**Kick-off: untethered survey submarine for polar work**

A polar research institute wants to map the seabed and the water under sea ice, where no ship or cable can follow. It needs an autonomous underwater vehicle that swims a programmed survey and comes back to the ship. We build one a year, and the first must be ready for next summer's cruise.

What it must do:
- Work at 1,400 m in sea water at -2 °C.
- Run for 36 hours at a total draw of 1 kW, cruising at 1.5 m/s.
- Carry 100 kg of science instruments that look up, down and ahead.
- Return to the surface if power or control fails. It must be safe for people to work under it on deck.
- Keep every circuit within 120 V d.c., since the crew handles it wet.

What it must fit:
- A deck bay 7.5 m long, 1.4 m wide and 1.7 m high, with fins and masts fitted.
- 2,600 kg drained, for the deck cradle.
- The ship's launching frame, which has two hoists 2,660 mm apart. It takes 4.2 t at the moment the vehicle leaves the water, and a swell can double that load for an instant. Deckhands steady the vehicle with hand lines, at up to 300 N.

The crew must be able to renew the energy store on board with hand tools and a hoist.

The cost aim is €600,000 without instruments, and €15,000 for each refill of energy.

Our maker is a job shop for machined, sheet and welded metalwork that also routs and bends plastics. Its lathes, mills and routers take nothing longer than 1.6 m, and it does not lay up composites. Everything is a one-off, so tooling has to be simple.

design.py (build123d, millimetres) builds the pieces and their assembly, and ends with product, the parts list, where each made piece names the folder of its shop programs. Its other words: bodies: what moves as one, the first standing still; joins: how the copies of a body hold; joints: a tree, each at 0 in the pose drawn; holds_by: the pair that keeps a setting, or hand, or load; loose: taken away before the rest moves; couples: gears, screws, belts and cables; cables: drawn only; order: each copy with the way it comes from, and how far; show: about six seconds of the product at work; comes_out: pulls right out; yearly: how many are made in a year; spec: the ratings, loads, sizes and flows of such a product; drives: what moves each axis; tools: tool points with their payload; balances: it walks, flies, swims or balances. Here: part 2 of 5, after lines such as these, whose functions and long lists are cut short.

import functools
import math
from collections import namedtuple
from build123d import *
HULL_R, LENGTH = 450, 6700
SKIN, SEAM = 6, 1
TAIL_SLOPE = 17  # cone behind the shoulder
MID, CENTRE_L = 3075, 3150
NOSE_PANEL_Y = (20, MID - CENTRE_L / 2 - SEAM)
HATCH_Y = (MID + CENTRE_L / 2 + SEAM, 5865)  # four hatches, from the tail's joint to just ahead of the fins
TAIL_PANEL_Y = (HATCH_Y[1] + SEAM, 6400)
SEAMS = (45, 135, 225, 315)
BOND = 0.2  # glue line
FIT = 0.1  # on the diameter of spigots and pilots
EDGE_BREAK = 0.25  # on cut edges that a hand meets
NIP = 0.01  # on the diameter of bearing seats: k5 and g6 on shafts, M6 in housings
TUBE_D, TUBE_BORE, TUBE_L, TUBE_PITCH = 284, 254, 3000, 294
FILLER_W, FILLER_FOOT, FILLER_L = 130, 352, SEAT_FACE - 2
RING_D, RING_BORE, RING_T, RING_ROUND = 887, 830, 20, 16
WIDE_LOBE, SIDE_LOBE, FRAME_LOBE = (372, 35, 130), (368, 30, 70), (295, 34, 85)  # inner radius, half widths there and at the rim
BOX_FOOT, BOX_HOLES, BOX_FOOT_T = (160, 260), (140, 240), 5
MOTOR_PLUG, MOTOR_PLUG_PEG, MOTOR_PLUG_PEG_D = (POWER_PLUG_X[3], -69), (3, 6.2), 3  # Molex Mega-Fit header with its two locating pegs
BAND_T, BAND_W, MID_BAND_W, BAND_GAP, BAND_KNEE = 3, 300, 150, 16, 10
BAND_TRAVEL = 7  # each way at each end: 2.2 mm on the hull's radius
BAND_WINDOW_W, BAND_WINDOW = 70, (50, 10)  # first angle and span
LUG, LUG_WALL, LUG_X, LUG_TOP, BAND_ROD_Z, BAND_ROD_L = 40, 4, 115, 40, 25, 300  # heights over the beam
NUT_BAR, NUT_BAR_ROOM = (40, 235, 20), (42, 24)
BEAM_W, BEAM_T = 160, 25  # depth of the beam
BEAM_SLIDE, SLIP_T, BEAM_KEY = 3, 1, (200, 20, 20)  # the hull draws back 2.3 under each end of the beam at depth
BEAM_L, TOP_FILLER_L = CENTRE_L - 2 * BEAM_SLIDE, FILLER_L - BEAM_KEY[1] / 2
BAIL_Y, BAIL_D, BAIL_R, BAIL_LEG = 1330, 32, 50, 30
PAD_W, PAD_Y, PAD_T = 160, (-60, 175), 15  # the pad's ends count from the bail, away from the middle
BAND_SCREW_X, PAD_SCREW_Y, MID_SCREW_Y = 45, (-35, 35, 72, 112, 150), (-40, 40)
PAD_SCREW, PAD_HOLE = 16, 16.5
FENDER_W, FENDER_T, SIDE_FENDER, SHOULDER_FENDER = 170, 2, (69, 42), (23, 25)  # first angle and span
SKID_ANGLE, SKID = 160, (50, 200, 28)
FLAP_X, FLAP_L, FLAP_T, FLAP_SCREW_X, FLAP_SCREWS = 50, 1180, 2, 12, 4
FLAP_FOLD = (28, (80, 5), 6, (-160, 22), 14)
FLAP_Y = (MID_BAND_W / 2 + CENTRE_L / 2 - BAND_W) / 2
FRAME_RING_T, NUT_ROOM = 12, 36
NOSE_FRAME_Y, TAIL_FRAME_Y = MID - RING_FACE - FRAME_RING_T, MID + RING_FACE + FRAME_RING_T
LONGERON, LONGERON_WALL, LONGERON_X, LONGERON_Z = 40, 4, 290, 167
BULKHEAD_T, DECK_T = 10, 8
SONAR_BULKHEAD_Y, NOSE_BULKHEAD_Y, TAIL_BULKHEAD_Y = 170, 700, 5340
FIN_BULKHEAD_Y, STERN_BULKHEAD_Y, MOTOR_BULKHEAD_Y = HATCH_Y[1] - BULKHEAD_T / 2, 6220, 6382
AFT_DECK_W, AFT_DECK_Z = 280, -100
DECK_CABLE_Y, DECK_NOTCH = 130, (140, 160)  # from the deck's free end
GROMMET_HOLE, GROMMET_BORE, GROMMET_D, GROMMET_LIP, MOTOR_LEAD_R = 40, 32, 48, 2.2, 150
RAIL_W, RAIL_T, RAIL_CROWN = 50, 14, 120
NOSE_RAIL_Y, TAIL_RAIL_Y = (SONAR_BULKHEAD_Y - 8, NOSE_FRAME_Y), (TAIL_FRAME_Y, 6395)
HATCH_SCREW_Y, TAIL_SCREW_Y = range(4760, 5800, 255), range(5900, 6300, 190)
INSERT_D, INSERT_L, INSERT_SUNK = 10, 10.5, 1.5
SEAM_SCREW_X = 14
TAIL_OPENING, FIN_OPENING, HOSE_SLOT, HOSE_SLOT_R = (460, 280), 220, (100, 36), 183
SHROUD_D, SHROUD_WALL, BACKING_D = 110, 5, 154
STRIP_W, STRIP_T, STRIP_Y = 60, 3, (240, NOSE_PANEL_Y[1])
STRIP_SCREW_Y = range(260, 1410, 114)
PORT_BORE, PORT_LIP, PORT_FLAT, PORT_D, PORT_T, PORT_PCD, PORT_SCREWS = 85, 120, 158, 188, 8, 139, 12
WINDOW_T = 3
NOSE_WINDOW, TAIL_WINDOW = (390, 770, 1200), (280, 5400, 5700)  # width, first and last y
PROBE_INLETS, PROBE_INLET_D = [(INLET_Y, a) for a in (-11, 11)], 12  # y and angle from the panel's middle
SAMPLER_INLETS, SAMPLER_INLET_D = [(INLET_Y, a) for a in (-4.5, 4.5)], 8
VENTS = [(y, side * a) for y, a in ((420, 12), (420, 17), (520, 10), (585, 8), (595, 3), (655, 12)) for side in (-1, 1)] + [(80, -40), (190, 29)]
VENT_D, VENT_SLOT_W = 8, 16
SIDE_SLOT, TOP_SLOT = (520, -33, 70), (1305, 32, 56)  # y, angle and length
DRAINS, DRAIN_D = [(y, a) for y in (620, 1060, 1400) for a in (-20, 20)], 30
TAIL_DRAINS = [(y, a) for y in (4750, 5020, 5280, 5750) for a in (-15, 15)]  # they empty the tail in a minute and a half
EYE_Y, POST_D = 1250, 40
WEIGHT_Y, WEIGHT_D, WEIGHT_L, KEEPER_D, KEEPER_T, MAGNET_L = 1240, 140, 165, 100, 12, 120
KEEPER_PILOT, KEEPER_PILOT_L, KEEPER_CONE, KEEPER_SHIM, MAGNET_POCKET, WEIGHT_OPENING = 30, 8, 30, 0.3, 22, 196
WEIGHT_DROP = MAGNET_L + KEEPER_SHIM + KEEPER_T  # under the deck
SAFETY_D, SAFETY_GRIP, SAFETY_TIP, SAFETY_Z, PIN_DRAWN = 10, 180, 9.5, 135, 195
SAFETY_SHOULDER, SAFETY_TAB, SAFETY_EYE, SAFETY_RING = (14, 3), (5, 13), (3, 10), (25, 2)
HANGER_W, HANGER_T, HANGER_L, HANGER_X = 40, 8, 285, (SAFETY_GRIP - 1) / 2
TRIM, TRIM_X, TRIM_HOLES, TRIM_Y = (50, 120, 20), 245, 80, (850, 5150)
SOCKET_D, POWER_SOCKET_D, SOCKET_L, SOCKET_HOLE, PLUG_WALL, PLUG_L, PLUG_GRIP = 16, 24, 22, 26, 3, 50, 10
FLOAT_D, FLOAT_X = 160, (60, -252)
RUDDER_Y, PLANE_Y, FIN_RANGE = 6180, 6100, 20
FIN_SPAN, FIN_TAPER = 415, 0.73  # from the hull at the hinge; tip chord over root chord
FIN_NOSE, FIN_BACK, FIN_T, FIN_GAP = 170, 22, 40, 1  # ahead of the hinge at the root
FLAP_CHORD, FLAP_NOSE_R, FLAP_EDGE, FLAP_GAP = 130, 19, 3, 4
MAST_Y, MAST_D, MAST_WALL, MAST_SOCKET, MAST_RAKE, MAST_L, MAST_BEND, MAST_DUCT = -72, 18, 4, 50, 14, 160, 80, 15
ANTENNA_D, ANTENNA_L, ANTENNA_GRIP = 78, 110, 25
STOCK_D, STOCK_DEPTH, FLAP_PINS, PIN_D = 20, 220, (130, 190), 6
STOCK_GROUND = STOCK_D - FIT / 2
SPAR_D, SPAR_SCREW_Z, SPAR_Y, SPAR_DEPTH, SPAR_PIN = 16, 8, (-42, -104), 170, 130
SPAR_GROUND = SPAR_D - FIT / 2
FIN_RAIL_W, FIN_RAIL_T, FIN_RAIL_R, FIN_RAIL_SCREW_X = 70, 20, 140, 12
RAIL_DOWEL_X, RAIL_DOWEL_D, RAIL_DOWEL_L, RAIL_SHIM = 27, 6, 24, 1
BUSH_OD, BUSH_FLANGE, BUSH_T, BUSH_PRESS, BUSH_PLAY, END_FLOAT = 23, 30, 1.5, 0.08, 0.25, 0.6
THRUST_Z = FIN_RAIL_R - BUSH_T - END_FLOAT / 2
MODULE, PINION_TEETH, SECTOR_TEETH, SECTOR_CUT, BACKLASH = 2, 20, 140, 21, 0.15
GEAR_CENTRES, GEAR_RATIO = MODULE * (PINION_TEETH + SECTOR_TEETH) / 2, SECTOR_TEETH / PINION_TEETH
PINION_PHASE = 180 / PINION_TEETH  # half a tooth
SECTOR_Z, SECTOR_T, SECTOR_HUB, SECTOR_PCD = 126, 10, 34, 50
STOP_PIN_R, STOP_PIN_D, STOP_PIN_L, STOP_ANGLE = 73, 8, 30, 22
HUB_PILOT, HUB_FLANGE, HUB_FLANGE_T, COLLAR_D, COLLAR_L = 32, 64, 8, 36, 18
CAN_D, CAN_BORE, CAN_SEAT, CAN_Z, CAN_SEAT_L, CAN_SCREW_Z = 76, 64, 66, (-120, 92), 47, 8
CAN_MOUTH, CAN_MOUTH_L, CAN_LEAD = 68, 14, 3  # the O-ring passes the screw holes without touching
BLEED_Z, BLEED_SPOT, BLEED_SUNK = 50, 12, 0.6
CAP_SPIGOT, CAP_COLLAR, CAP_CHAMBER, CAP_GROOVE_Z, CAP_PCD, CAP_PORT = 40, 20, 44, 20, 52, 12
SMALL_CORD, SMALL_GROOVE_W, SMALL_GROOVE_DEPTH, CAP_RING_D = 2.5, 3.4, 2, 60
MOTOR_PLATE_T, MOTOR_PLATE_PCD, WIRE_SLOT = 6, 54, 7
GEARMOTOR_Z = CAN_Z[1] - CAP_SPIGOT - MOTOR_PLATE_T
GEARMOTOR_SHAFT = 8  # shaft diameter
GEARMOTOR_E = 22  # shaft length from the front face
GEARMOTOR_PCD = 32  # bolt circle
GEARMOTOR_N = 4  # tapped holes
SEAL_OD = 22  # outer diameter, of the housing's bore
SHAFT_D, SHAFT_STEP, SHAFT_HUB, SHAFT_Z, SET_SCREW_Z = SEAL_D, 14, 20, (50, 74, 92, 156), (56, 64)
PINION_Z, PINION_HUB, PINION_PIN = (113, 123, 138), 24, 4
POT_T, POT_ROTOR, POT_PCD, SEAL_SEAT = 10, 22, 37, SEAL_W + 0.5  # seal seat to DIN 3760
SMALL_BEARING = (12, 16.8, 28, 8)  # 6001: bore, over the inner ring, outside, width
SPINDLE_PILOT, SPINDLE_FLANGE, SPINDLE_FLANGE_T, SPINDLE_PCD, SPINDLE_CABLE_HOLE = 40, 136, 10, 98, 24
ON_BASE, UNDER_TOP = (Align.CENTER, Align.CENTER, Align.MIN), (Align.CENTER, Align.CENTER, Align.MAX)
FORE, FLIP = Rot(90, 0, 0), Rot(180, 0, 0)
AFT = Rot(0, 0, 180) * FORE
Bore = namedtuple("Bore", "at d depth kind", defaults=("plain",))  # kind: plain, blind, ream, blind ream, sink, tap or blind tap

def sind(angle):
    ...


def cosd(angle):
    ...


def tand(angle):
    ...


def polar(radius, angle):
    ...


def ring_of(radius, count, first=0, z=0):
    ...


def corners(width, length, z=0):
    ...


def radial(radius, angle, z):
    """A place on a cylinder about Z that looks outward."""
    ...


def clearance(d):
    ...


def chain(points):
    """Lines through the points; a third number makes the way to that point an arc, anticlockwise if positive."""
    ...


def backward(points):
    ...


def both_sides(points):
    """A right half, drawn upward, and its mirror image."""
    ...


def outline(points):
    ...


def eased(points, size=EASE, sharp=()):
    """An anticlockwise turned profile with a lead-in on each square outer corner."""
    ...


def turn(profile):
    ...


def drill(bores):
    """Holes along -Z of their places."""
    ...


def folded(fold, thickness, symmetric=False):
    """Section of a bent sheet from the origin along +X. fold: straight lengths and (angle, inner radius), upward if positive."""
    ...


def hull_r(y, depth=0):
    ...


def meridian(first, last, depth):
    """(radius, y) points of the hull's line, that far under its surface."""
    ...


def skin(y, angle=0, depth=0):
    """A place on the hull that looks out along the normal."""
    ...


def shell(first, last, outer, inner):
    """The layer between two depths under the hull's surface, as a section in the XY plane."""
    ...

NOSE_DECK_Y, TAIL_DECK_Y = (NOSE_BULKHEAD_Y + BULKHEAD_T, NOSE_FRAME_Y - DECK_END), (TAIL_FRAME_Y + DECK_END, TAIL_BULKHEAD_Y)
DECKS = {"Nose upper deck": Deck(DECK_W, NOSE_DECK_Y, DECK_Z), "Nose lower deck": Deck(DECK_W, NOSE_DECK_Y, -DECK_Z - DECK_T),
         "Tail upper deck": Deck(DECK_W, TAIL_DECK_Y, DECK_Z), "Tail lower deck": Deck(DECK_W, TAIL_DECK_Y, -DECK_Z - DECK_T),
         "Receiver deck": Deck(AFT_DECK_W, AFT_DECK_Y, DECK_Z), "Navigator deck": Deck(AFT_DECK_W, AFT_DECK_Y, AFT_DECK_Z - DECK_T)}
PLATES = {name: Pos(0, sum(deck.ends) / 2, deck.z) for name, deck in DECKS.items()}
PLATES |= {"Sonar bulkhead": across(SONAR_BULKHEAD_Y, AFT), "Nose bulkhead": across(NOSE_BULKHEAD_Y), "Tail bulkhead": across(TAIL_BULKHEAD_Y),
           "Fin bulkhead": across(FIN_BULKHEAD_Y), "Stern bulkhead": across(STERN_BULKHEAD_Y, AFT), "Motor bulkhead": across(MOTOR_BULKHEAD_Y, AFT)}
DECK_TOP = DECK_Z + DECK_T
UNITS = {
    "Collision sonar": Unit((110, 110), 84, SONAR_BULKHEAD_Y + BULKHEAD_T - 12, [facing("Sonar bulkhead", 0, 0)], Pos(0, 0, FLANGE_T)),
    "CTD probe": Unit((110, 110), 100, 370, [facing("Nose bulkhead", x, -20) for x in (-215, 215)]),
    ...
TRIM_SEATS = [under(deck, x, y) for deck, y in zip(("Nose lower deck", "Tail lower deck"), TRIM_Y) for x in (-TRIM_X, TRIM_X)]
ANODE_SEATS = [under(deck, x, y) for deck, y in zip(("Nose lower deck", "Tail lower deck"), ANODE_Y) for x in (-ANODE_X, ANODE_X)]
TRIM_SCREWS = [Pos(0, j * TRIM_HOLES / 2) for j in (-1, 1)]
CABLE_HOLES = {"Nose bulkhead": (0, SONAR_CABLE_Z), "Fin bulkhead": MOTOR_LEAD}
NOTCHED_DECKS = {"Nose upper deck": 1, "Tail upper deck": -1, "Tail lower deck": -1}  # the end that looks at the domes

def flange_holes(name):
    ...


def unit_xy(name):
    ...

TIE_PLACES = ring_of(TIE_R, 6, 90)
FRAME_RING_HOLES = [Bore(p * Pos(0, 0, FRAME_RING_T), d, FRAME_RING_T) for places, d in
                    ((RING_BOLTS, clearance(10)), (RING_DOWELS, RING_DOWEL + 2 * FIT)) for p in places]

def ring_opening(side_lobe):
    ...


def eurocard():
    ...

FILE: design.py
def make_power_board():
    with BuildPart() as board:
        add(eurocard())
        with Locations(MOTOR_PLUG), Locations(*[(MOTOR_PLUG_PEG[0], side * MOTOR_PLUG_PEG[1]) for side in (-1, 1)]):
            Hole(MOTOR_PLUG_PEG_D / 2)
    return board.part


BOXES = {"Converter": (110, 200, 60), "Motor controller": (120, 220, 80), "Contactor": (70, 110, 75), "Computer": (120, 200, 110),
         "Sonar processor": (120, 220, 110), "Emergency battery": (110, 200, 70), "Satellite receiver": (90, 140, 40), "Radio modem": (90, 160, 45),
         "Changeover": (70, 110, 40), "Profiler transceiver": (110, 200, 80)}
BOX_PLUG_Z, BOX_PLUG_L = 25, 14


def cased_unit(name):
    width, length, height = BOXES[name]
    with BuildPart() as unit:
        Box(width, length, height, align=ON_BASE)
        fillet(unit.edges().filter_by(Axis.Z), 6)
        Box(*BOX_FOOT, BOX_FOOT_T, align=ON_BASE)
        with Locations((0, 0, BOX_PLUG_Z)):
            Box(40, length + 2 * BOX_PLUG_L, 16)  # a keyed plug at each end
        with Locations(*corners(*BOX_HOLES)):
            Hole(clearance(4) / 2)
    return unit.part


# ---------------------------------------------------------------- centre skin and lifting gear

PANEL_L = (CENTRE_L - SEAM) / 2
SEAM_ANGLE = math.degrees(SEAM / HULL_R)
BEAM_ANGLE = math.degrees(math.asin((BEAM_W / 2 + SEAM) / (HULL_R - SKIN)))
CENTRE_FOLD, SHOULDER_FOLD = ((60 - SEAM_ANGLE, HULL_R - SKIN),), ((60 - SEAM_ANGLE / 2 - BEAM_ANGLE, HULL_R - SKIN),)
KNEE_ANGLE = 2 * math.degrees(math.atan(BEAM_W / 2 / (HULL_R - BAND_KNEE)))
BAND_END = ((BEAM_W - BAND_GAP) / 2, (-KNEE_ANGLE, BAND_KNEE), BEAM_W / 2)
BAND_FOLD = (*BAND_END, (2 * KNEE_ANGLE - 360, HULL_R), *BAND_END[::-1])
BAND_Y = (BEAM_L - BAND_W) / 2
END_BAND_HOLES = [Bore(Pos(x - BAND_GAP / 2, BAIL_Y + y - BAND_Y, BAND_T), PAD_HOLE, BAND_T) for x in (-BAND_SCREW_X, BAND_SCREW_X) for y in PAD_SCREW_Y]
FLAP_HOLE_Y = [(k + 0.5 - FLAP_SCREWS / 2) * FLAP_L / FLAP_SCREWS for k in range(FLAP_SCREWS)]
FENDER_FOLDS = [((span, HULL_R + BAND_T),) for _, span in (SIDE_FENDER, SHOULDER_FENDER)]


def make_centre_panel():
    with BuildPart() as panel:
        extrude(folded(CENTRE_FOLD, SKIN), PANEL_L / 2, both=True)
    return panel.part


def make_shoulder_panel():
    with BuildPart() as panel:
        extrude(folded(SHOULDER_FOLD, SKIN), PANEL_L / 2, both=True)
    return panel.part


def band_slot():
    with BuildSketch() as sketch:
        SlotCenterToCenter(2 * BAND_TRAVEL, clearance(8))
    return sketch.sketch


def band_strap(width):
    with BuildPart() as strap:
        extrude(folded(BAND_FOLD, BAND_T), width / 2, both=True)
        chamfer((strap.faces().filter_by(Axis.Y) + strap.faces().filter_by(Axis.X)).edges(), EDGE_BREAK)
    return strap.part


def make_end_band():
    # A sling round the tubes. The rod between its lugs draws it tight with 2 kN; its holes are marked from the beam at that trial fit, and drilled last.
    # It leaves the beam 20.6 degrees under level, so a bail's 18 kN pulls 26 kN in it, and 51 kN in a 2 g snatch. Five screws at 50 kN grip each end
    # between pad and beam with 75 kN (bare faces, friction 0.15); with no friction at all their plain shanks bear in the holes at 213 MPa
    axis, blank = Pos(-BAND_GAP / 2, 0, -HULL_R), band_strap(BAND_W)
    with BuildPart() as strap:
        add(blank)
        drill(END_BAND_HOLES)
        for first in (BAND_WINDOW[0], -sum(BAND_WINDOW)):
            with BuildSketch(axis * Rot(0, first - 90, 0) * Pos(HULL_R, 0)):
                Rectangle(4 * BAND_T, BAND_WINDOW_W)
            revolve(axis=Axis(axis.position, (0, 1, 0)), revolution_arc=BAND_WINDOW[1], mode=Mode.SUBTRACT)
            chamfer([edge for edge in strap.edges(Select.NEW) if edge.length > 2 * BAND_T], EDGE_BREAK)
    return strap.part


def make_middle_band():
    # Keeps the beam on its key, and takes none of the crane's load. It is drawn tight; then its slotted ends are clamped
    slot, blank = band_slot(), band_strap(MID_BAND_W)
    with BuildPart() as strap:
        add(blank)
        with BuildSketch(), Locations((-BAND_GAP / 2, 0)), Locations(*MID_SCREWS):
            add(slot)
        extrude(amount=BAND_T, mode=Mode.SUBTRACT)
    return strap.part


LUG_FOOT = (BAND_KNEE + BAND_T) / cosd(KNEE_ANGLE) - BAND_KNEE - (LUG_X - BEAM_W / 2) * tand(KNEE_ANGLE)
LUG_HOLES = [Bore(radial(LUG / 2, 0, BAND_ROD_Z), clearance(10), LUG)]


def make_band_lug():
    with BuildPart() as lug:
        with BuildSketch():
            Rectangle(LUG, LUG)
            Rectangle(LUG - 2 * LUG_WALL, LUG - 2 * LUG_WALL, mode=Mode.SUBTRACT)
        extrude(amount=LUG_TOP, both=True)
        split(bisect_by=Plane(Pos(0, 0, LUG_FOOT) * Rot(0, KNEE_ANGLE, 0)))
        drill(LUG_HOLES)
    return lug.part


def make_side_fender():
    with BuildPart() as fender:
        extrude(folded(FENDER_FOLDS[0], FENDER_T), FENDER_W / 2, both=True)
    return fender.part


def make_shoulder_fender():
    with BuildPart() as fender:
        extrude(folded(FENDER_FOLDS[1], FENDER_T), FENDER_W / 2, both=True)
    return fender.part


def make_skid():
    with BuildPart() as skid:
        with BuildSketch():
            Trapezoid(SKID[0], SKID[2], 75, align=(Align.CENTER, Align.MIN))
            with Locations((0, 2 - HULL_R - BAND_T)):
                Circle(HULL_R + BAND_T, mode=Mode.SUBTRACT)
        extrude(amount=SKID[1] / 2, both=True)
    return skid.part


HALF_TURNS = (Location(), Rot(0, 0, 180))
PAD_SCREWS = [Pos(x, y) for y in PAD_SCREW_Y for x in (-BAND_SCREW_X, BAND_SCREW_X)]
MID_SCREWS = [Pos(x, y) for y in MID_SCREW_Y for x in (-BAND_SCREW_X, BAND_SCREW_X)]
FLAP_PLACES = [half * Pos(FLAP_X, y) for half in HALF_TURNS for y in (-FLAP_Y, FLAP_Y)]
BEAM_ANODES = [Pos(0, y) for y in (-FLAP_Y, FLAP_Y)]  # between the line flaps
KEY_SCREWS = [Pos(x, 0) * FLIP for x in (-BAND_SCREW_X, BAND_SCREW_X)]
KEY_HOLES = [Bore(Pos(0, 0, -BEAM_KEY[2]) * p, clearance(8), BEAM_KEY[2]) for p in KEY_SCREWS]
BEAM_HOLES = ([Bore(half * Pos(0, BAIL_Y) * p, PAD_HOLE, BEAM_T) for half in HALF_TURNS for p in PAD_SCREWS]
              + [Bore(p, 8, 16, "blind tap") for p in MID_SCREWS + BEAM_ANODES] + [Bore(Pos(0, 0, -BEAM_T) * p, 8, 17, "blind tap") for p in KEY_SCREWS]
              + [Bore(flap * Pos(FLAP_SCREW_X, y), 6, 12, "blind tap") for flap in FLAP_PLACES for y in FLAP_HOLE_Y])
PAD_HOLES = [Bore(p * Pos(0, 0, PAD_T), PAD_HOLE, PAD_T) for p in PAD_SCREWS]


def make_lift_beam():
    # Not bonded: the three bands hold it down, a key fixes its middle, and the hull shortens freely under both halves.
    # The hull shrinks round as well, so the end bands are slack whenever they have to slide with the beam
    with BuildPart() as beam:
        Box(BEAM_W, BEAM_L, BEAM_T, align=UNDER_TOP)
        drill(BEAM_HOLES)
    return beam.part


def make_beam_key():
    # Stands between the ends of the fore and aft top fillers
    with BuildPart() as key:
        Box(*BEAM_KEY, align=UNDER_TOP)
        drill(KEY_HOLES)
    return key.part


def make_slip_sheet():
    # Bonded to the foam and greased on top; the nut bars slide in its notches
    with BuildPart() as sheet:
        with BuildSketch():
            with Locations((0, FILLER_L)):
                Rectangle(BEAM_W, TOP_FILLER_L - SEAM, align=(Align.CENTER, Align.MAX))
            with Locations((0, BAIL_Y + NUT_BAR_Y)), GridLocations(2 * BAND_SCREW_X, 1, 2, 1):
                Rectangle(NUT_BAR_ROOM[0], BAND_W, mode=Mode.SUBTRACT)
        extrude(amount=SLIP_T)
    return sheet.part


NUT_BAR_Y = (PAD_SCREW_Y[0] + PAD_SCREW_Y[-1]) / 2
NUT_BAR_HOLES = [Bore(Pos(0, y - NUT_BAR_Y), PAD_SCREW, NUT_BAR[2], "tap") for y in PAD_SCREW_Y]


def make_nut_bar():
    # Lies under the beam, so that the crane's load hangs on stainless threads only
    with BuildPart() as bar:
        Box(*NUT_BAR, align=UNDER_TOP)
        drill(NUT_BAR_HOLES)
    return bar.part


def make_lift_pad():
    with BuildPart() as pad:
        with BuildSketch():
            with Locations((0, sum(PAD_Y) / 2)):
                RectangleRounded(PAD_W, PAD_Y[1] - PAD_Y[0], 15)
            with GridLocations(2 * BAIL_R, 1, 2, 1):
                Circle(BAIL_D / 2 + BOND, mode=Mode.SUBTRACT)
        extrude(amount=PAD_T)
        drill(PAD_HOLES)
    return pad.part


def make_lift_bail():
    # Carries half of the flooded vehicle, 18 kN, at 75 MPa
    with BuildPart() as bail:
        with BuildLine(Plane.XZ):
            chain([(BAIL_R, 0), (BAIL_R, BAIL_LEG), (0, BAIL_LEG + BAIL_R, BAIL_R), (-BAIL_R, BAIL_LEG, BAIL_R), (-BAIL_R, 0)])
        with BuildSketch(), Locations((BAIL_R, 0)):
            Circle(BAIL_D / 2)
        sweep()
    return bail.part


def make_line_flap():
    # Covers a stowed lift line, which pulls out under its free edge
    with BuildPart() as flap:
        extrude(folded(FLAP_FOLD, FLAP_T), FLAP_L / 2, both=True)
        drill([Bore(Pos(FLAP_SCREW_X, y, FLAP_T), clearance(6), FLAP_T) for y in FLAP_HOLE_Y])
    return flap.part


# ---------------------------------------------------------------- frames

def make_frame_ring():
    with BuildPart() as ring:
        with BuildSketch():
            Circle(RING_D / 2)
            add(ring_opening(FRAME_LOBE), mode=Mode.SUBTRACT)
            with Locations(*TIE_PLACES[::3]):
                Circle(NUT_ROOM / 2 + FRAME_RING_T + 2)
            with Locations(*TIE_PLACES):
                Circle(NUT_ROOM / 2, mode=Mode.SUBTRACT)
        extrude(amount=FRAME_RING_T)
        drill(FRAME_RING_HOLES)
    return ring.part


NOSE_LONGERON_L, TAIL_LONGERON_L = NOSE_FRAME_Y - NOSE_DECK_Y[0], TAIL_BULKHEAD_Y - TAIL_FRAME_Y


def longeron(length):
    with BuildPart() as tube:
        with BuildSketch():
            Rectangle(LONGERON, LONGERON)
            Rectangle(LONGERON - 2 * LONGERON_WALL, LONGERON - 2 * LONGERON_WALL, mode=Mode.SUBTRACT)
        extrude(amount=length)
        drill(LONGERON_FLOOD_HOLES)
    return tube.part


LONGERON_FLOOD_HOLES = [Bore(radial(LONGERON / 2, 0, 60), 10, LONGERON)]


def make_nose_longeron():
    return longeron(NOSE_LONGERON_L)


def make_tail_longeron():
    return longeron(TAIL_LONGERON_L)


def plate_holes(name):
    """The threads that units, trim weights and anodes need in a deck or bulkhead."""
    thickness, back = DECK_T if name in DECKS else BULKHEAD_T, PLATES[name].inverse()
    places = [(seat, p, 6) for unit in UNITS for seat in UNITS[unit].seats for p in flange_holes(unit)]
    places += [(seat, p, 8) for seat in TRIM_SEATS for p in TRIM_SCREWS] + [(seat, Pos(), 8) for seat in ANODE_SEATS]
    return [Bore(Pos(*tuple((back * seat[1] * p).position)[:2], thickness), d, thickness, "tap") for seat, p, d in places if seat[0] == name]


def socket_places(name):
    back = PLATES[name].inverse()
    return [tuple((back * at).position)[:2] for unit in UNITS.values() for plate, at in unit.seats if plate == name and unit.socket is FLIP]


def deck(name):
    width, (first, last), _ = DECKS[name]
    with BuildPart() as plate:
        with BuildSketch():
            Rectangle(width, last - first)
            with Locations(*socket_places(name)):
                Circle(SOCKET_HOLE / 2, mode=Mode.SUBTRACT)
            if name in NOTCHED_DECKS:  # the frame draws off the domes' leads
                with Locations((0, NOTCHED_DECKS[name] * (last - first) / 2)), GridLocations(TUBE_PITCH, 1, 2, 1):
                    RectangleRounded(DECK_NOTCH[0], 2 * DECK_NOTCH[1], 20, mode=Mode.SUBTRACT)
        extrude(amount=DECK_T)
        drill(plate_holes(name))
    return plate.part


def make_nose_upper_deck():
    return deck("Nose upper deck")


def make_nose_lower_deck():
    return deck("Nose lower deck")


def make_tail_upper_deck():
    return deck("Tail upper deck")


def make_tail_lower_deck():
    return deck("Tail lower deck")


def make_receiver_deck():
    return deck("Receiver deck")


def make_navigator_deck():
    return deck("Navigator deck")


def bulkhead_disc(y):
    """A disc just inside the skin, notched for the four seam rails."""
    rim, floor = (min(hull_r(face, depth) for face in (y, y + BULKHEAD_T)) for depth in (SKIN + 1, SKIN + RAIL_T + BOND))
    with BuildSketch() as sketch:
        Circle(rim)
        with PolarLocations(floor, len(SEAMS), SEAMS[0]):
            Rectangle(RAIL_W, RAIL_W + BOND, align=(Align.MIN, Align.CENTER), mode=Mode.SUBTRACT)
    return sketch.sketch


def make_sonar_bulkhead():
    with BuildPart() as plate:
        with BuildSketch():
            add(bulkhead_disc(SONAR_BULKHEAD_Y))
            Circle(UNITS["Collision sonar"].d / 2 + 0.5, mode=Mode.SUBTRACT)
            with PolarLocations(150, 4):
                Circle(50, mode=Mode.SUBTRACT)  # flood holes
        extrude(amount=BULKHEAD_T)
        drill(plate_holes("Sonar bulkhead"))
    return plate.part


def make_nose_bulkhead():
    with BuildPart() as plate:
        with BuildSketch():
            add(bulkhead_disc(NOSE_BULKHEAD_Y))
            with Locations(*socket_places("Nose bulkhead")):
                Circle(SOCKET_HOLE / 2, mode=Mode.SUBTRACT)
            with Locations(CABLE_HOLES["Nose bulkhead"]):
                Circle(GROMMET_HOLE / 2, mode=Mode.SUBTRACT)
            with Locations((0, -300), (0, 345)):
                SlotOverall(300, 80, mode=Mode.SUBTRACT)  # flood slots
        extrude(amount=BULKHEAD_T)
        drill(plate_holes("Nose bulkhead"))
    return plate.part


def make_tail_bulkhead():
    with BuildPart() as plate:
        with BuildSketch():
            add(bulkhead_disc(TAIL_BULKHEAD_Y))
            with Locations((0, AFT_DECK_Z + DECK_T + TAIL_OPENING[1] / 2 - 6)):
                RectangleRounded(*TAIL_OPENING, 50, mode=Mode.SUBTRACT)
            with GridLocations(1, 580, 1, 2):
                SlotOverall(320, 110, mode=Mode.SUBTRACT)  # flood slots
        extrude(amount=BULKHEAD_T)
    return plate.part


FIN_RAIL_SCREWS, FIN_RAIL_DOWELS = ([Pos(side * x, 0) for side in (-1, 1)] for x in (FIN_RAIL_SCREW_X, RAIL_DOWEL_X))
# Both bulkheads are drilled and reamed from one jig after welding
FIN_BULKHEAD_HOLES = [Bore(Rot(0, 0, a) * Pos(0, FIN_RAIL_R + FIN_RAIL_T / 2, BULKHEAD_T) * p, d, BULKHEAD_T, kind) for a in range(0, 360, 90)
                      for places, d, kind in ((FIN_RAIL_SCREWS, clearance(8), "plain"), (FIN_RAIL_DOWELS, RAIL_DOWEL_D, "ream")) for p in places]


def make_fin_bulkhead():
    with BuildPart() as plate:
        with BuildSketch():
            add(bulkhead_disc(FIN_BULKHEAD_Y))
            Circle(FIN_OPENING / 2, mode=Mode.SUBTRACT)
            with PolarLocations(HOSE_SLOT_R, 4):
                RectangleRounded(*HOSE_SLOT[::-1], 8, mode=Mode.SUBTRACT)
            with Locations(CABLE_HOLES["Fin bulkhead"]):
                Circle(GROMMET_HOLE / 2, mode=Mode.SUBTRACT)
        extrude(amount=BULKHEAD_T)
        drill(FIN_BULKHEAD_HOLES)
    return plate.part


def make_stern_bulkhead():
    with BuildPart() as plate:
        with BuildSketch():
            add(bulkhead_disc(STERN_BULKHEAD_Y))
            Circle(FIN_OPENING / 2, mode=Mode.SUBTRACT)
        extrude(amount=BULKHEAD_T)
        drill(FIN_BULKHEAD_HOLES)
    return plate.part


SPINDLE_SCREWS, MOTOR_CABLE = ring_of(SPINDLE_PCD / 2, 4), Pos(*polar(SPINDLE_PCD / 2, 45))
MOTOR_BULKHEAD_HOLES = ([Bore(p * Pos(0, 0, BULKHEAD_T), clearance(8), BULKHEAD_T) for p in SPINDLE_SCREWS]
                        + [Bore(MOTOR_CABLE * Pos(0, 0, BULKHEAD_T), GROMMET_BORE, BULKHEAD_T), Bore(Pos(0, 0, BULKHEAD_T), SPINDLE_PILOT, BULKHEAD_T, "ream")])


def make_motor_bulkhead():
    with BuildPart() as plate:
        extrude(bulkhead_disc(MOTOR_BULKHEAD_Y), BULKHEAD_T)
        drill(MOTOR_BULKHEAD_HOLES)
    return plate.part


def rail_section():
    """The extrusion under each seam, crowned to lie against the skin; its middle is the origin."""
    edge = RAIL_T / 2 - RAIL_CROWN + math.sqrt(RAIL_CROWN ** 2 - (RAIL_W / 2) ** 2)
    return outline([(-RAIL_W / 2, -RAIL_T / 2), (RAIL_W / 2, -RAIL_T / 2), (RAIL_W / 2, edge), (-RAIL_W / 2, edge, RAIL_CROWN)])


def along_seam(section, ends, depth):
    with BuildLine(Plane.ZY) as path:
        chain(meridian(*ends, depth))
    sweep(skin(ends[0], 0, depth) * FORE * section, path.wire())


STRIP_SCREWS = [skin(y, 0, -STRIP_T) * Pos(x, 0) for y in STRIP_SCREW_Y for x in (-SEAM_SCREW_X, SEAM_SCREW_X)]
HATCH_SCREWS, TAIL_SCREWS = ([skin(y, side * math.degrees(SEAM_SCREW_X / hull_r(y))) for y in rows for side in (-1, 1)] for rows in (HATCH_SCREW_Y, TAIL_SCREW_Y))
STRIP_HOLES = [Bore(p, clearance(6), STRIP_T + 1) for p in STRIP_SCREWS]
NOSE_RAIL_HOLES = [Bore(p * Pos(0, 0, -STRIP_T - SKIN), 6, RAIL_T + 1, "tap") for p in STRIP_SCREWS]
TAIL_RAIL_HOLES = [Bore(p * Pos(0, 0, -SKIN), d, RAIL_T + 1, "tap") for places, d in ((HATCH_SCREWS, INSERT_D), (TAIL_SCREWS, 6)) for p in places]


def make_nose_rail():
    with BuildPart() as rail:
        along_seam(rail_section(), NOSE_RAIL_Y, SKIN + RAIL_T / 2)
        drill(NOSE_RAIL_HOLES)
    return rail.part


def make_tail_rail():
    with BuildPart() as rail:
        along_seam(rail_section(), TAIL_RAIL_Y, SKIN + RAIL_T / 2)
        drill(TAIL_RAIL_HOLES)
    return rail.part


def make_seam_strip():
    with BuildPart() as strip:
        along_seam(outline(both_sides([(STRIP_W / 2, -STRIP_T / 2), (STRIP_W / 2, STRIP_T / 2)])), STRIP_Y, -STRIP_T / 2)
        drill(STRIP_HOLES)
    return strip.part


SHROUD_L = SONAR_BULKHEAD_Y - NOSE_PANEL_Y[0] - BULKHEAD_T
PORT_SCREW_PLACES = ring_of(PORT_PCD / 2, PORT_SCREWS, 15)
BACKING_HOLES = [Bore(p * Pos(0, 0, BULKHEAD_T), 5, BULKHEAD_T, "tap") for p in PORT_SCREW_PLACES]
PORT_HOLES = [Bore(p * Pos(0, 0, PORT_T), clearance(5), PORT_T) for p in PORT_SCREW_PLACES]


def make_sonar_shroud():
    with BuildPart() as shroud:
        Cylinder(SHROUD_D / 2, SHROUD_L, align=ON_BASE)
        Hole(SHROUD_D / 2 - SHROUD_WALL)
    return shroud.part


def make_backing_ring():
    with BuildPart() as ring:
        Cylinder(BACKING_D / 2, BULKHEAD_T, align=ON_BASE)
        Hole(SHROUD_D / 2 - SHROUD_WALL)
        drill(BACKING_HOLES)
    return ring.part


def nose_port_profile():
    top = NOSE_PANEL_Y[0]
    return eased([(PORT_BORE / 2, 0), (PORT_D / 2, 0), (PORT_D / 2, 1.5), (PORT_FLAT / 2, PORT_T), (PORT_LIP / 2 + 2, PORT_T),
                  (PORT_LIP / 2 - 3, top), (PORT_BORE / 2 + 3, top), (PORT_BORE / 2, top - 3)])


def make_nose_port():
    with BuildPart() as port:
        turn(nose_port_profile())
        drill(PORT_HOLES)
    return port.part


POST_L = HULL_R + 2 - DECK_TOP
POST_HOLES = [Bore(Pos(0, 0, POST_L), 16, 32, "blind tap")]


def make_eye_post():
    # For a hand line, not for lifting
    with BuildPart() as post:
        Cylinder(POST_D / 2, POST_L, align=ON_BASE)
        drill(POST_HOLES)
    return post.part


TRIM_PLAIN_HOLES = [Bore(p * Pos(0, 0, TRIM[2]), clearance(8), TRIM[2]) for p in TRIM_SCREWS]


def make_trim_weight():
    with BuildPart() as weight:
        with BuildSketch():
            RectangleRounded(*TRIM[:2], 12)
        extrude(amount=TRIM[2])
        drill(TRIM_PLAIN_HOLES)
    return weight.part


def weight_profile():
    return eased([(0, -WEIGHT_L), (WEIGHT_D / 2 - 25, -WEIGHT_L), (WEIGHT_D / 2, 25 - WEIGHT_L, 25), (WEIGHT_D / 2, 0), (0, 0)], 2)


WEIGHT_HOLES = [Bore(Pos(), 10, 22, "blind tap"), Bore(radial(WEIGHT_D / 2 + 1, 90, -SAFETY_Z), SAFETY_D + 0.5, WEIGHT_D + 2)]
KEEPER_HOLES = [Bore(Pos(0, 0, KEEPER_T + KEEPER_PILOT_L), clearance(10), KEEPER_T + KEEPER_PILOT_L)]


def make_abort_weight():
    with BuildPart() as weight:
        turn(weight_profile())
        drill(WEIGHT_HOLES)
    return weight.part

def keeper_profile():
    # The cone centres it in the magnet, and lets go with the vehicle pitched
    pilot, top = KEEPER_PILOT / 2 - FIT, KEEPER_T + KEEPER_PILOT_L
    return eased([(0, 0), (KEEPER_D / 2, 0), (KEEPER_D / 2, KEEPER_T), (pilot, KEEPER_T), (pilot - KEEPER_PILOT_L * tand(KEEPER_CONE), top), (0, top)], 1)


def make_keeper():
    with BuildPart() as keeper:
        turn(keeper_profile())
        drill(KEEPER_HOLES)
    return keeper.part


def make_keeper_shim():
    # The gap leaves the dead magnet some 15 N by remanence, against the weight's 150 N in water at 30 degrees of pitch
    return sleeve(KEEPER_PILOT + 1, KEEPER_D - 2, KEEPER_SHIM)


HANGER_HOLES = [Bore(Pos(0, -WEIGHT_DROP - SAFETY_Z, HANGER_T), SAFETY_D + 2 * FIT, HANGER_T)]


def make_pin_hanger():
    with BuildPart() as hanger:
        with BuildSketch() as sketch:
            Rectangle(HANGER_W, HANGER_L, align=(Align.CENTER, Align.MAX))
            fillet(sketch.vertices().group_by(Axis.Y)[0], 15)
        extrude(amount=HANGER_T)
        drill(HANGER_HOLES)
    return hanger.part


def make_safety_pin():
    # Carries the weight whenever the vehicle is aboard or switched off. A lanyard draws it once the vehicle hangs outboard with the magnet live.
    # The sprung ball behind the far hanger, which holds it with 35 N, is left undrawn
    with BuildPart() as pin:
        Cylinder(SAFETY_D / 2, SAFETY_TAB[1], align=ON_BASE)
        Box(SAFETY_TAB[0], SAFETY_D, SAFETY_TAB[1], align=ON_BASE, mode=Mode.INTERSECT)
        drill([Bore(radial(SAFETY_D / 2, 0, SAFETY_EYE[1]), SAFETY_EYE[0], SAFETY_D)])
        Cylinder(SAFETY_SHOULDER[0] / 2, SAFETY_SHOULDER[1], align=ON_BASE)
        Cylinder(SAFETY_D / 2, SAFETY_GRIP + SAFETY_TIP, align=UNDER_TOP)
        chamfer(pin.edges().sort_by(Axis.Z)[0], 1.5)
    return pin.part


def make_safety_ring():
    radius = (SAFETY_RING[0] - SAFETY_RING[1]) / 2
    with BuildPart() as ring, Locations(Pos(0, 0, SAFETY_EYE[1] + radius) * FORE):
        Torus(radius, SAFETY_RING[1] / 2)
    return ring.part


# ---------------------------------------------------------------- nose and tail skin

QUARTER = Rot(0, SEAMS[0], 0)  # a panel lies between +Z and +X of its own coordinates
ROUTED = 60  # larger openings are routed, smaller ones drilled


def opening(y, d, x=0):
    """A hole along the panel's middle radius."""
    reach = d / 2 + 20
    return Bore(Pos(x, y, hull_r(y) + reach / 2), d, reach + SKIN + 10)


def unit_opening(name, side=1):
    x, y = unit_xy(name)
    return opening(y, UNITS[name].d + 6, side * x)


def fin_openings(hinge):
    return [opening(hinge, STOCK_D + 6)] + [opening(hinge + y, SPAR_D + 2) for y in SPAR_Y]


def flood_holes(places, d, side=1):
    return [Bore(skin(y, side * angle), d, SKIN + 2) for y, angle in places]


NOSE_SEAM_HOLES = [Bore(Rot(0, side * SEAMS[0], 0) * p * Pos(0, 0, -STRIP_T), clearance(6), SKIN + 2) for side in (-1, 1) for p in STRIP_SCREWS if p.position.X * side < 0]
HATCH_SEAM_HOLES, TAIL_SEAM_HOLES = ([Bore(Rot(0, side * SEAMS[0], 0) * p, 6, SKIN + 1, "sink") for side in (-1, 1) for p in places if p.position.X * side < 0]
                                     for places in (HATCH_SCREWS, TAIL_SCREWS))
PANEL_HOLES = {name: [b._replace(at=QUARTER * b.at) for b in holes] for name, holes in {
    "Nose top panel": [*NOSE_SEAM_HOLES, *map(unit_opening, ("Multibeam transmitter", "Fore mast", "Flasher")), opening(EYE_Y, POST_D + 4)],
    "Nose port panel": [*NOSE_SEAM_HOLES, *flood_holes(PROBE_INLETS, PROBE_INLET_D), *flood_holes(SAMPLER_INLETS, SAMPLER_INLET_D), *flood_holes(VENTS, VENT_D)],
    "Nose starboard panel": [*NOSE_SEAM_HOLES, *flood_holes(PROBE_INLETS, PROBE_INLET_D), *flood_holes(VENTS, VENT_D, -1), opening(unit_xy("Recovery float")[1], FLOAT_D + 6)],
    "Nose belly panel": [*NOSE_SEAM_HOLES, unit_opening("Profiler"), opening(WEIGHT_Y, WEIGHT_OPENING), *flood_holes(DRAINS, DRAIN_D)],
    "Top hatch": [*HATCH_SEAM_HOLES, *map(unit_opening, ("Isolator", "Aft mast", "Upward profiler", "Tail beacon", "Multibeam receiver"))],
    "Side hatch": HATCH_SEAM_HOLES,
    "Belly hatch": [*HATCH_SEAM_HOLES, *map(unit_opening, ("Camera", "Modem", "Navigator")), opening(TAIL_DECK_Y[0], DRAIN_D), *flood_holes(TAIL_DRAINS, DRAIN_D)],
    "Tail top panel": [*TAIL_SEAM_HOLES, *fin_openings(RUDDER_Y), opening(RUDDER_Y + MAST_Y, SOCKET_HOLE)],  # passes the antenna's plug
    "Tail side panel": [*TAIL_SEAM_HOLES, *fin_openings(PLANE_Y)],
    "Tail belly panel": [*TAIL_SEAM_HOLES, *fin_openings(RUDDER_Y)],
}.items()}


def vent_slot(size, side, heading):
    """The middles of a slot's two ends, as seen along the panel's middle radius."""
    y, angle, length = size
    return [Vector(side * hull_r(y) * sind(angle), y) + Vector(polar(end * (length - VENT_SLOT_W) / 2, heading)) for end in (-1, 1)]


PANEL_SLOTS = {"Nose top panel": [vent_slot(TOP_SLOT, side, 0) for side in (-1, 1)],
               "Nose port panel": [vent_slot(SIDE_SLOT, 1, 90)], "Nose starboard panel": [vent_slot(SIDE_SLOT, -1, 90)]}
WINDOW_HOLES = [unit_opening("Fore mast")]


def hull_panel(name, ends):
    with BuildPart() as panel:
        revolve(shell(ends[0] - 2 * SKIN, ends[1] + 2 * SKIN, 0, SKIN), Axis((0, 0, 0), (0, -1, 0)), 90)
        with Locations((SEAM / 2, ends[0] + BOND, SEAM / 2)):
            Box(2 * HULL_R, ends[1] - ends[0] - BOND, 2 * HULL_R, align=Align.MIN, mode=Mode.INTERSECT)
        drill(PANEL_HOLES[name])
        for first, last in PANEL_SLOTS.get(name, ()):
            with BuildSketch(QUARTER):
                SlotCenterPoint((first + last) / 2, last, VENT_SLOT_W)
            extrude(amount=HULL_R, mode=Mode.SUBTRACT)
    return panel.part


def make_nose_top_panel():
    return hull_panel("Nose top panel", NOSE_PANEL_Y)


def make_nose_port_panel():
    return hull_panel("Nose port panel", NOSE_PANEL_Y)


def make_nose_starboard_panel():
    return hull_panel("Nose starboard panel", NOSE_PANEL_Y)


def make_nose_belly_panel():
    return hull_panel("Nose belly panel", NOSE_PANEL_Y)


def make_top_hatch():
    return hull_panel("Top hatch", HATCH_Y)


def make_side_hatch():
    return hull_panel("Side hatch", HATCH_Y)


def make_belly_hatch():
    return hull_panel("Belly hatch", HATCH_Y)


def make_tail_top_panel():
    return hull_panel("Tail top panel", TAIL_PANEL_Y)


def make_tail_side_panel():
    return hull_panel("Tail side panel", TAIL_PANEL_Y)


def make_tail_belly_panel():
    return hull_panel("Tail belly panel", TAIL_PANEL_Y)


def window(width, first, last, holes):
    with BuildPart() as pane:
        revolve(shell(first - SKIN, last + SKIN, -WINDOW_T - BOND / 2, -BOND / 2), Axis((0, 0, 0), (0, -1, 0)), 180)
        with Locations((0, (first + last) / 2, 0)):
            Box(width, last - first, 2 * HULL_R, align=ON_BASE, mode=Mode.INTERSECT)
        drill(holes)
    return pane.part


def make_nose_window():
    return window(*NOSE_WINDOW, WINDOW_HOLES)


def make_tail_window():
    return window(*TAIL_WINDOW, [])


# ---------------------------------------------------------------- fins; z runs outward from the hull along the hinge, y aft

ROOT_REACH = FLAP_CHORD * tand(TAIL_SLOPE) + 10


def fin_scale(z):
    return 1 - (1 - FIN_TAPER) * z / FIN_SPAN


def fin_section(scale):
    with BuildSketch() as sketch, Locations((0, -FIN_BACK * scale)):
        Ellipse(FIN_T / 2 * scale, (FIN_NOSE - FIN_BACK) * scale)
        Rectangle(2 * FIN_T, 2 * FIN_NOSE, align=(Align.CENTER, Align.MAX), mode=Mode.INTERSECT)
    return sketch.sketch


def flap_flank():
    """Angle from +X at which the straight flank leaves the flap's round nose."""
    return math.degrees(math.atan2(FLAP_CHORD, FLAP_EDGE / 2) - math.acos(FLAP_NOSE_R / math.hypot(FLAP_CHORD, FLAP_EDGE / 2)))


def flap_section(scale):
    r, (x, y) = FLAP_NOSE_R * scale, polar(FLAP_NOSE_R * scale, flap_flank())
    return outline([(0, -r, r), (x, y, r), (FLAP_EDGE / 2 * scale, FLAP_CHORD * scale), (-FLAP_EDGE / 2 * scale, FLAP_CHORD * scale), (-x, y)])


def tapered(section, gap):
    """A surface from the tail cone to the tip."""
    loft([Plane.XY.offset(z) * section(fin_scale(z)) for z in (-ROOT_REACH, FIN_SPAN)], ruled=True)
    split(bisect_by=Plane(Pos(0, 0, gap) * Rot(-TAIL_SLOPE, 0, 0)))


def root_hole(y, d, top, gap):
    start = gap - (y + d / 2) * tand(TAIL_SLOPE)
    return Bore(Pos(0, y, start) * FLIP, d, top - start, "blind")


def cross_hole(y, z, width, d=PIN_D):
    return Bore(Pos(0, y) * radial(width / 2, 0, z), d, width)


FIN_HOLES = [*(root_hole(y, SPAR_D + 2 * FIT, SPAR_DEPTH + 5, FIN_GAP) for y in SPAR_Y), cross_hole(SPAR_Y[0], SPAR_PIN, FIN_T)]
MAST_HOLES = [Bore(Pos(0, MAST_Y, FIN_SPAN), MAST_D + 2 * FIT, MAST_SOCKET, "blind"), root_hole(MAST_Y, MAST_DUCT, FIN_SPAN - 10, FIN_GAP)]
FLAP_HOLES = [root_hole(0, STOCK_D + FIT, STOCK_DEPTH + 5, FLAP_GAP), *(cross_hole(0, z, FIN_T) for z in FLAP_PINS)]


def make_fin():
    with BuildPart() as fin:
        tapered(fin_section, FIN_GAP)
        drill(FIN_HOLES)
    return fin.part


def make_mast_fin():
    with BuildPart() as fin:
        tapered(fin_section, FIN_GAP)
        drill(FIN_HOLES + MAST_HOLES)
    return fin.part


def make_flap():
    with BuildPart() as flap:
        tapered(flap_section, FLAP_GAP)
        drill(FLAP_HOLES)
    return flap.part


MAST_STRAIGHT = MAST_SOCKET + 10
MAST_KNEE = (MAST_BEND * (1 - cosd(MAST_RAKE)), MAST_STRAIGHT + MAST_BEND * sind(MAST_RAKE))
MAST_TOP = Pos(0, *MAST_KNEE) * Rot(-MAST_RAKE, 0, 0) * Pos(0, 0, MAST_L)


def make_fin_mast():
    with BuildPart() as mast:
        with BuildLine(Plane.YZ):
            chain([(0, 0), (0, MAST_STRAIGHT), (*MAST_KNEE, -MAST_BEND), tuple(MAST_TOP.position)[1:]])
        with BuildSketch():
            Circle(MAST_D / 2)
            Circle(MAST_D / 2 - MAST_WALL, mode=Mode.SUBTRACT)
        sweep()
    return mast.part


def make_fin_antenna():
    top, socket = ANTENNA_L - ANTENNA_GRIP, MAST_D / 2 + FIT
    with BuildPart() as antenna:
        turn([(socket, -ANTENNA_GRIP), (socket + 4, -ANTENNA_GRIP), (ANTENNA_D / 2, top - 18), (ANTENNA_D / 2, top - 4), (ANTENNA_D / 2 - 4, top), (0, top), (0, 0), (socket, 0)])
    return antenna.part


# ---------------------------------------------------------------- steering gear; the origin is where the stock crosses the hull's axis

FIN_RAIL_TOP = FIN_RAIL_R + FIN_RAIL_T
FIN_RAIL_Y = (FIN_BULKHEAD_Y + BULKHEAD_T + RAIL_SHIM, STERN_BULKHEAD_Y - RAIL_SHIM)
CAP_SCREWS = ring_of(CAP_PCD / 2, 4, 45)
SPAR_SCREWS = [Pos(0, y) * radial(FIN_RAIL_W / 2, 0, SPAR_SCREW_Z) for y in SPAR_Y]
COLLAR_PIN_Z, HUB_PIN_Z = COLLAR_L / 2 - THRUST_Z, SECTOR_Z - HUB_FLANGE_T - COLLAR_L / 2


def fin_rail_ends(hinge):
    return [Pos(0, y - hinge, FIN_RAIL_T / 2) * way for y, way in zip(FIN_RAIL_Y, (FORE, AFT))]


def fin_rail_holes(hinge):
    """Holes in the face, and holes in the ends and the side. One rail of a pair carries the actuator, the other its pinion bush and the stop pin."""
    top = Pos(0, 0, FIN_RAIL_T)
    face = [Bore(top * Pos(0, y), BUSH_OD, FIN_RAIL_T, "ream") for y in (0, -GEAR_CENTRES)] + [Bore(top * Pos(0, -STOP_PIN_R), STOP_PIN_D, FIN_RAIL_T, "ream")]
    face += [Bore(top * Pos(0, y), SPAR_D, FIN_RAIL_T, "ream") for y in SPAR_Y]
    face += [Bore(top * Pos(0, -GEAR_CENTRES) * p, clearance(6), FIN_RAIL_T) for p in CAP_SCREWS]
    ends = [Bore(end * p, *size) for end in fin_rail_ends(hinge)
            for places, size in ((FIN_RAIL_SCREWS, (8, 17, "blind tap")), (FIN_RAIL_DOWELS, (RAIL_DOWEL_D, 16, "blind ream"))) for p in places]
    return face, ends + [Bore(p, clearance(5), FIN_RAIL_W / 2 - 4) for p in SPAR_SCREWS]


def fin_rail(hinge):
    with BuildPart() as rail:
        with Locations((0, sum(FIN_RAIL_Y) / 2 - hinge)):
            Box(FIN_RAIL_W, FIN_RAIL_Y[1] - FIN_RAIL_Y[0], FIN_RAIL_T, align=ON_BASE)
        for holes in fin_rail_holes(hinge):
            drill(holes)
    return rail.part


def make_rudder_rail():
    return fin_rail(RUDDER_Y)


def make_plane_rail():
    return fin_rail(PLANE_Y)


RAIL_SHIM_HOLES = [Bore(p * Pos(0, 0, RAIL_SHIM), clearance(d), RAIL_SHIM) for places, d in ((FIN_RAIL_SCREWS, 8), (FIN_RAIL_DOWELS, RAIL_DOWEL_D)) for p in places]


def make_rail_shim():
    # Picked in steps of 0.1 to fill the welded gap, and to bring the bushes of a pair of rails in line
    with BuildPart() as shim:
        Box(FIN_RAIL_W, FIN_RAIL_T, RAIL_SHIM, align=ON_BASE)
        drill(RAIL_SHIM_HOLES)
    return shim.part


def stock_reach(hinge):
    return round(hull_r(hinge)) + STOCK_DEPTH


def stock_profile(hinge):
    return eased([(0, -stock_reach(hinge)), (STOCK_GROUND / 2, -stock_reach(hinge)), (STOCK_GROUND / 2, stock_reach(hinge)), (0, stock_reach(hinge))], 1)


def stock_holes(hinge):
    return [cross_hole(0, z, STOCK_D) for z in (COLLAR_PIN_Z, HUB_PIN_Z, *(side * (hull_r(hinge) + z) for side in (-1, 1) for z in FLAP_PINS))]


def stock(hinge):
    with BuildPart() as shaft:
        turn(stock_profile(hinge))
        drill(stock_holes(hinge))
    return shaft.part


def make_rudder_stock():
    return stock(RUDDER_Y)


def make_plane_stock():
    return stock(PLANE_Y)


SPAR_L = round(hull_r(RUDDER_Y)) + SPAR_DEPTH - FIN_RAIL_R
SPAR_HOLES = [*(cross_hole(0, hull_r(hinge) + SPAR_PIN - FIN_RAIL_R, SPAR_D) for hinge in (RUDDER_Y, PLANE_Y)), Bore(radial(SPAR_D / 2, 0, SPAR_SCREW_Z), 5, SPAR_D, "tap")]


def spar_profile():
    return eased([(0, 0), (SPAR_GROUND / 2, 0), (SPAR_GROUND / 2, SPAR_L), (0, SPAR_L)], 1)


def make_spar():
    # A screw through the rail's side clocks it and draws it against its seat. One pin hole serves the rudder's fins, the other the stern plane's
    with BuildPart() as spar:
        turn(spar_profile())
        drill(SPAR_HOLES)
    return spar.part


def gear_teeth(teeth, numbers):
    """Involute teeth of 20 degrees; tooth 0 stands on +X."""
    pitch = MODULE * teeth / 2
    base, root, tip = pitch * cosd(20), pitch - 1.25 * MODULE, pitch + MODULE

    def half_angle(r):
        roll = math.acos(min(base / r, 1))
        return math.degrees((math.pi * MODULE / 2 - BACKLASH) / (2 * pitch) + tand(20) - math.radians(20) - math.tan(roll) + roll)

    start = max(base, root)
    radii = [root] * (start > root) + [start + (tip - start) * k / 3 for k in range(4)]
    points = []
    for k in numbers:
        middle = 360 * k / teeth
        flank = [math.sqrt(max(((a + b) / 2) ** 2 - base ** 2, 0)) for a, b in zip(radii, radii[1:])]
        rising = [polar(radii[0], middle - half_angle(radii[0]))] + [(*polar(r, middle - half_angle(r)), bend)[:3 if bend else 2] for r, bend in zip(radii[1:], flank)]
        falling = [polar(radii[0], middle + half_angle(radii[0]))] + [(*polar(r, middle + half_angle(r)), -bend)[:3 if bend else 2] for r, bend in zip(radii[1:], flank)]
        points += rising + backward(falling)
    return points


SECTOR_SCREWS = ring_of(SECTOR_PCD / 2, 4, 45)
SECTOR_HOLES = [Bore(p * Pos(0, 0, SECTOR_T), 6, SECTOR_T, "tap") for p in SECTOR_SCREWS] + [Bore(Pos(0, 0, SECTOR_T), HUB_PILOT, SECTOR_T, "ream")]


def sector_blank():
    tip, half = MODULE * (SECTOR_TEETH / 2 + 1), 180 * SECTOR_CUT / SECTOR_TEETH
    neck = half + math.degrees(math.acos(SECTOR_HUB / tip))
    with BuildSketch() as sketch:
        add(outline([polar(tip, -half), (*polar(tip, half), tip), polar(SECTOR_HUB, neck), (*polar(SECTOR_HUB, -neck), SECTOR_HUB)]))
        with BuildLine(mode=Mode.PRIVATE) as track:
            CenterArc((0, 0), STOP_PIN_R, -STOP_ANGLE, 2 * STOP_ANGLE)
        SlotArc(track.wire(), STOP_PIN_D + 1, mode=Mode.SUBTRACT)  # its ends are the hard stops
    return sketch.sketch


def make_sector():
    with BuildPart() as sector:
        with BuildSketch():
            add(sector_blank())
            teeth = gear_teeth(SECTOR_TEETH, range(-SECTOR_CUT // 2, SECTOR_CUT // 2 + 2))
            add(outline([*teeth, (-2 * SECTOR_HUB, GEAR_CENTRES), (-2 * SECTOR_HUB, -GEAR_CENTRES)]), mode=Mode.INTERSECT)
        extrude(amount=SECTOR_T)
        drill(SECTOR_HOLES)
    return sector.part


def sector_hub_profile():
    low, top, bore = -HUB_FLANGE_T - COLLAR_L, THRUST_Z - SECTOR_Z, STOCK_D / 2
    return eased([(bore, low), (COLLAR_D / 2, low), (COLLAR_D / 2, -HUB_FLANGE_T), (HUB_FLANGE / 2, -HUB_FLANGE_T), (HUB_FLANGE / 2, 0),
                  ((HUB_PILOT - FIT / 2) / 2, 0), ((HUB_PILOT - FIT / 2) / 2, top), (bore, top)])


SECTOR_HUB_HOLES = [cross_hole(0, HUB_PIN_Z - SECTOR_Z, COLLAR_D), *(Bore(p, clearance(6), HUB_FLANGE_T) for p in SECTOR_SCREWS)]
COLLAR_HOLES = [cross_hole(0, COLLAR_L / 2, COLLAR_D)]


def make_sector_hub():
    with BuildPart() as hub:
        turn(sector_hub_profile())
        drill(SECTOR_HUB_HOLES)
    return hub.part


def collar_profile():
    return eased([(STOCK_D / 2, 0), (COLLAR_D / 2, 0), (COLLAR_D / 2, COLLAR_L), (STOCK_D / 2, COLLAR_L)])


def make_stock_collar():
    with BuildPart() as collar:
        turn(collar_profile())
        drill(COLLAR_HOLES)
    return collar.part


def bush_profile(shaft):
    # The press and the water close the acetal's bore by 0.1, which leaves 0.2 on the ground shaft; a hub against the flange keeps the bush in its seat
    bore, seat = (shaft + BUSH_PLAY) / 2, (BUSH_OD + BUSH_PRESS) / 2
    return eased([(bore, -BUSH_T), (BUSH_FLANGE / 2, -BUSH_T), (BUSH_FLANGE / 2, 0), (seat, 0), (seat, FIN_RAIL_T - 2), (bore, FIN_RAIL_T - 2)])


def make_stock_bush():
    with BuildPart() as bush:
        turn(bush_profile(STOCK_D))
    return bush.part


def make_pinion_bush():
    with BuildPart() as bush:
        turn(bush_profile(SHAFT_D))
    return bush.part


PINION_PIN_Z = (PINION_Z[0] + PINION_Z[1]) / 2
PINION_HOLES = [cross_hole(0, PINION_PIN_Z, PINION_HUB, PINION_PIN)]


def pinion_profile():
    (low, step, top), tip = PINION_Z, MODULE * (PINION_TEETH / 2 + 1)
    return eased([(SHAFT_D / 2, low), (PINION_HUB / 2, low), (PINION_HUB / 2, step), (tip, step), (tip, top), (SHAFT_D / 2, top)])


def make_pinion():
    with BuildPart() as pinion:
        turn(pinion_profile())
        extrude(outline(gear_teeth(PINION_TEETH, range(PINION_TEETH))), FIN_RAIL_R, mode=Mode.INTERSECT)
        drill(PINION_HOLES)
    return pinion.part


SHAFT_SEATS = ((SHAFT_D + NIP, SHAFT_Z[2], SHAFT_Z[2] + SMALL_BEARING[3]), (SHAFT_D - FIT / 2, SHAFT_Z[2] + SMALL_BEARING[3], SHAFT_Z[3]))  # diameter, from, to


def output_shaft_profile(seats=SHAFT_SEATS):
    low, hub, step, top = SHAFT_Z
    bore, floor, grip = GEARMOTOR_SHAFT / 2, GEARMOTOR_Z + GEARMOTOR_E + 2, (SHAFT_STEP + 0.08) / 2  # tight in the potentiometer's rotor
    journal = [(d / 2, z) for d, *ends in seats for z in ends]
    return eased([(bore, low), (SHAFT_HUB / 2, low), (SHAFT_HUB / 2, hub), (grip, hub), (grip, step), *journal, (0, top), (0, floor), (bore, floor)], sharp=journal[1:-1])


OUTPUT_SHAFT_HOLES = [cross_hole(0, PINION_PIN_Z, SHAFT_D, PINION_PIN), *(Bore(radial(SHAFT_HUB / 2, 0, z), 5, (SHAFT_HUB - GEARMOTOR_SHAFT) / 2 + 1, "tap") for z in SET_SCREW_Z)]


def make_output_shaft():
    with BuildPart() as shaft:
        turn(output_shaft_profile())
        drill(OUTPUT_SHAFT_HOLES)
    return shaft.part


# Head and end cap have their origin at the can's end, with the spigot toward -Z
CAP_GROOVE = (-CAP_GROOVE_Z - SMALL_GROOVE_W, SMALL_GROOVE_W, CAN_SEAT / 2 - SMALL_GROOVE_DEPTH, CAN_SEAT / 2)
CAN_SCREW_ANGLES = (0, 120, 240)
SPIGOT_HOLES = [Bore(radial(CAN_MOUTH / 2, a, -CAN_SCREW_Z), 4, 8, "blind tap") for a in CAN_SCREW_ANGLES]
PLATE_SCREWS, GEARMOTOR_SCREWS = ring_of(MOTOR_PLATE_PCD / 2, 4, 45), ring_of(GEARMOTOR_PCD / 2, GEARMOTOR_N, 45)
POT_SCREWS = ring_of(POT_PCD / 2, 2)
# The set screws are driven through the spigot, on the oil side of its O-ring, where the can covers their holes
ACCESS_HOLES = [Bore(radial(CAN_SEAT / 2, PINION_PHASE, z - CAN_Z[1]), clearance(5), (CAN_SEAT - CAP_CHAMBER) / 2 + 1) for z in SET_SCREW_Z]
HEAD_HOLES = (SPIGOT_HOLES + ACCESS_HOLES + [Bore(p * Pos(0, 0, -CAP_SPIGOT) * FLIP, 4, 9, "blind tap") for p in PLATE_SCREWS]
              + [Bore(p * FLIP, 3, 8, "blind tap") for p in POT_SCREWS])
END_CAP_HOLES = SPIGOT_HOLES + [Bore(p * Pos(0, 0, CAP_COLLAR), 6, 12, "blind tap") for p in CAP_SCREWS]
CAN_L = CAN_Z[1] - CAN_Z[0]
CAN_ENDS = (Pos(0, 0, CAN_L / 2), FLIP * Pos(0, 0, CAN_L / 2))
CAN_HOLES = [Bore(end * radial(CAN_D / 2, a, -CAN_SCREW_Z), 4, CAN_D / 8, "sink") for end in CAN_ENDS for a in CAN_SCREW_ANGLES]
# One near each end, on the side that is uppermost where the can lies flat: oil goes in at one until no more air leaves the other
BLEED_PLACES = [radial(CAN_D / 2 - BLEED_SUNK, 180, z) for z in (-BLEED_Z, BLEED_Z)]
BLEED_HOLES = [Bore(p, 5, (CAN_D - CAN_BORE) / 2, "tap") for p in BLEED_PLACES]


def cap_outside():
    spigot, step = (CAN_SEAT - FIT) / 2, (CAN_MOUTH - 2 * FIT) / 2
    return [(CAP_CHAMBER / 2 + 1, -CAP_SPIGOT), (spigot, -CAP_SPIGOT), (spigot, 1 - CAN_MOUTH_L), (step, 1 - CAN_MOUTH_L), (step, 0), (CAN_D / 2, 0), (CAN_D / 2, CAP_COLLAR)]


def head_profile():
    seal, (_, _, outer, width) = CAP_COLLAR - SEAL_SEAT, SMALL_BEARING
    return eased([*cap_outside(), (SEAL_OD / 2, CAP_COLLAR), (SEAL_OD / 2, seal), (SHAFT_D / 2 + 3, seal), (SHAFT_D / 2 + 3, width), (outer / 2, width), (outer / 2, 0),
                  (CAP_CHAMBER / 2, 0), (CAP_CHAMBER / 2, 3 - CAP_SPIGOT)])
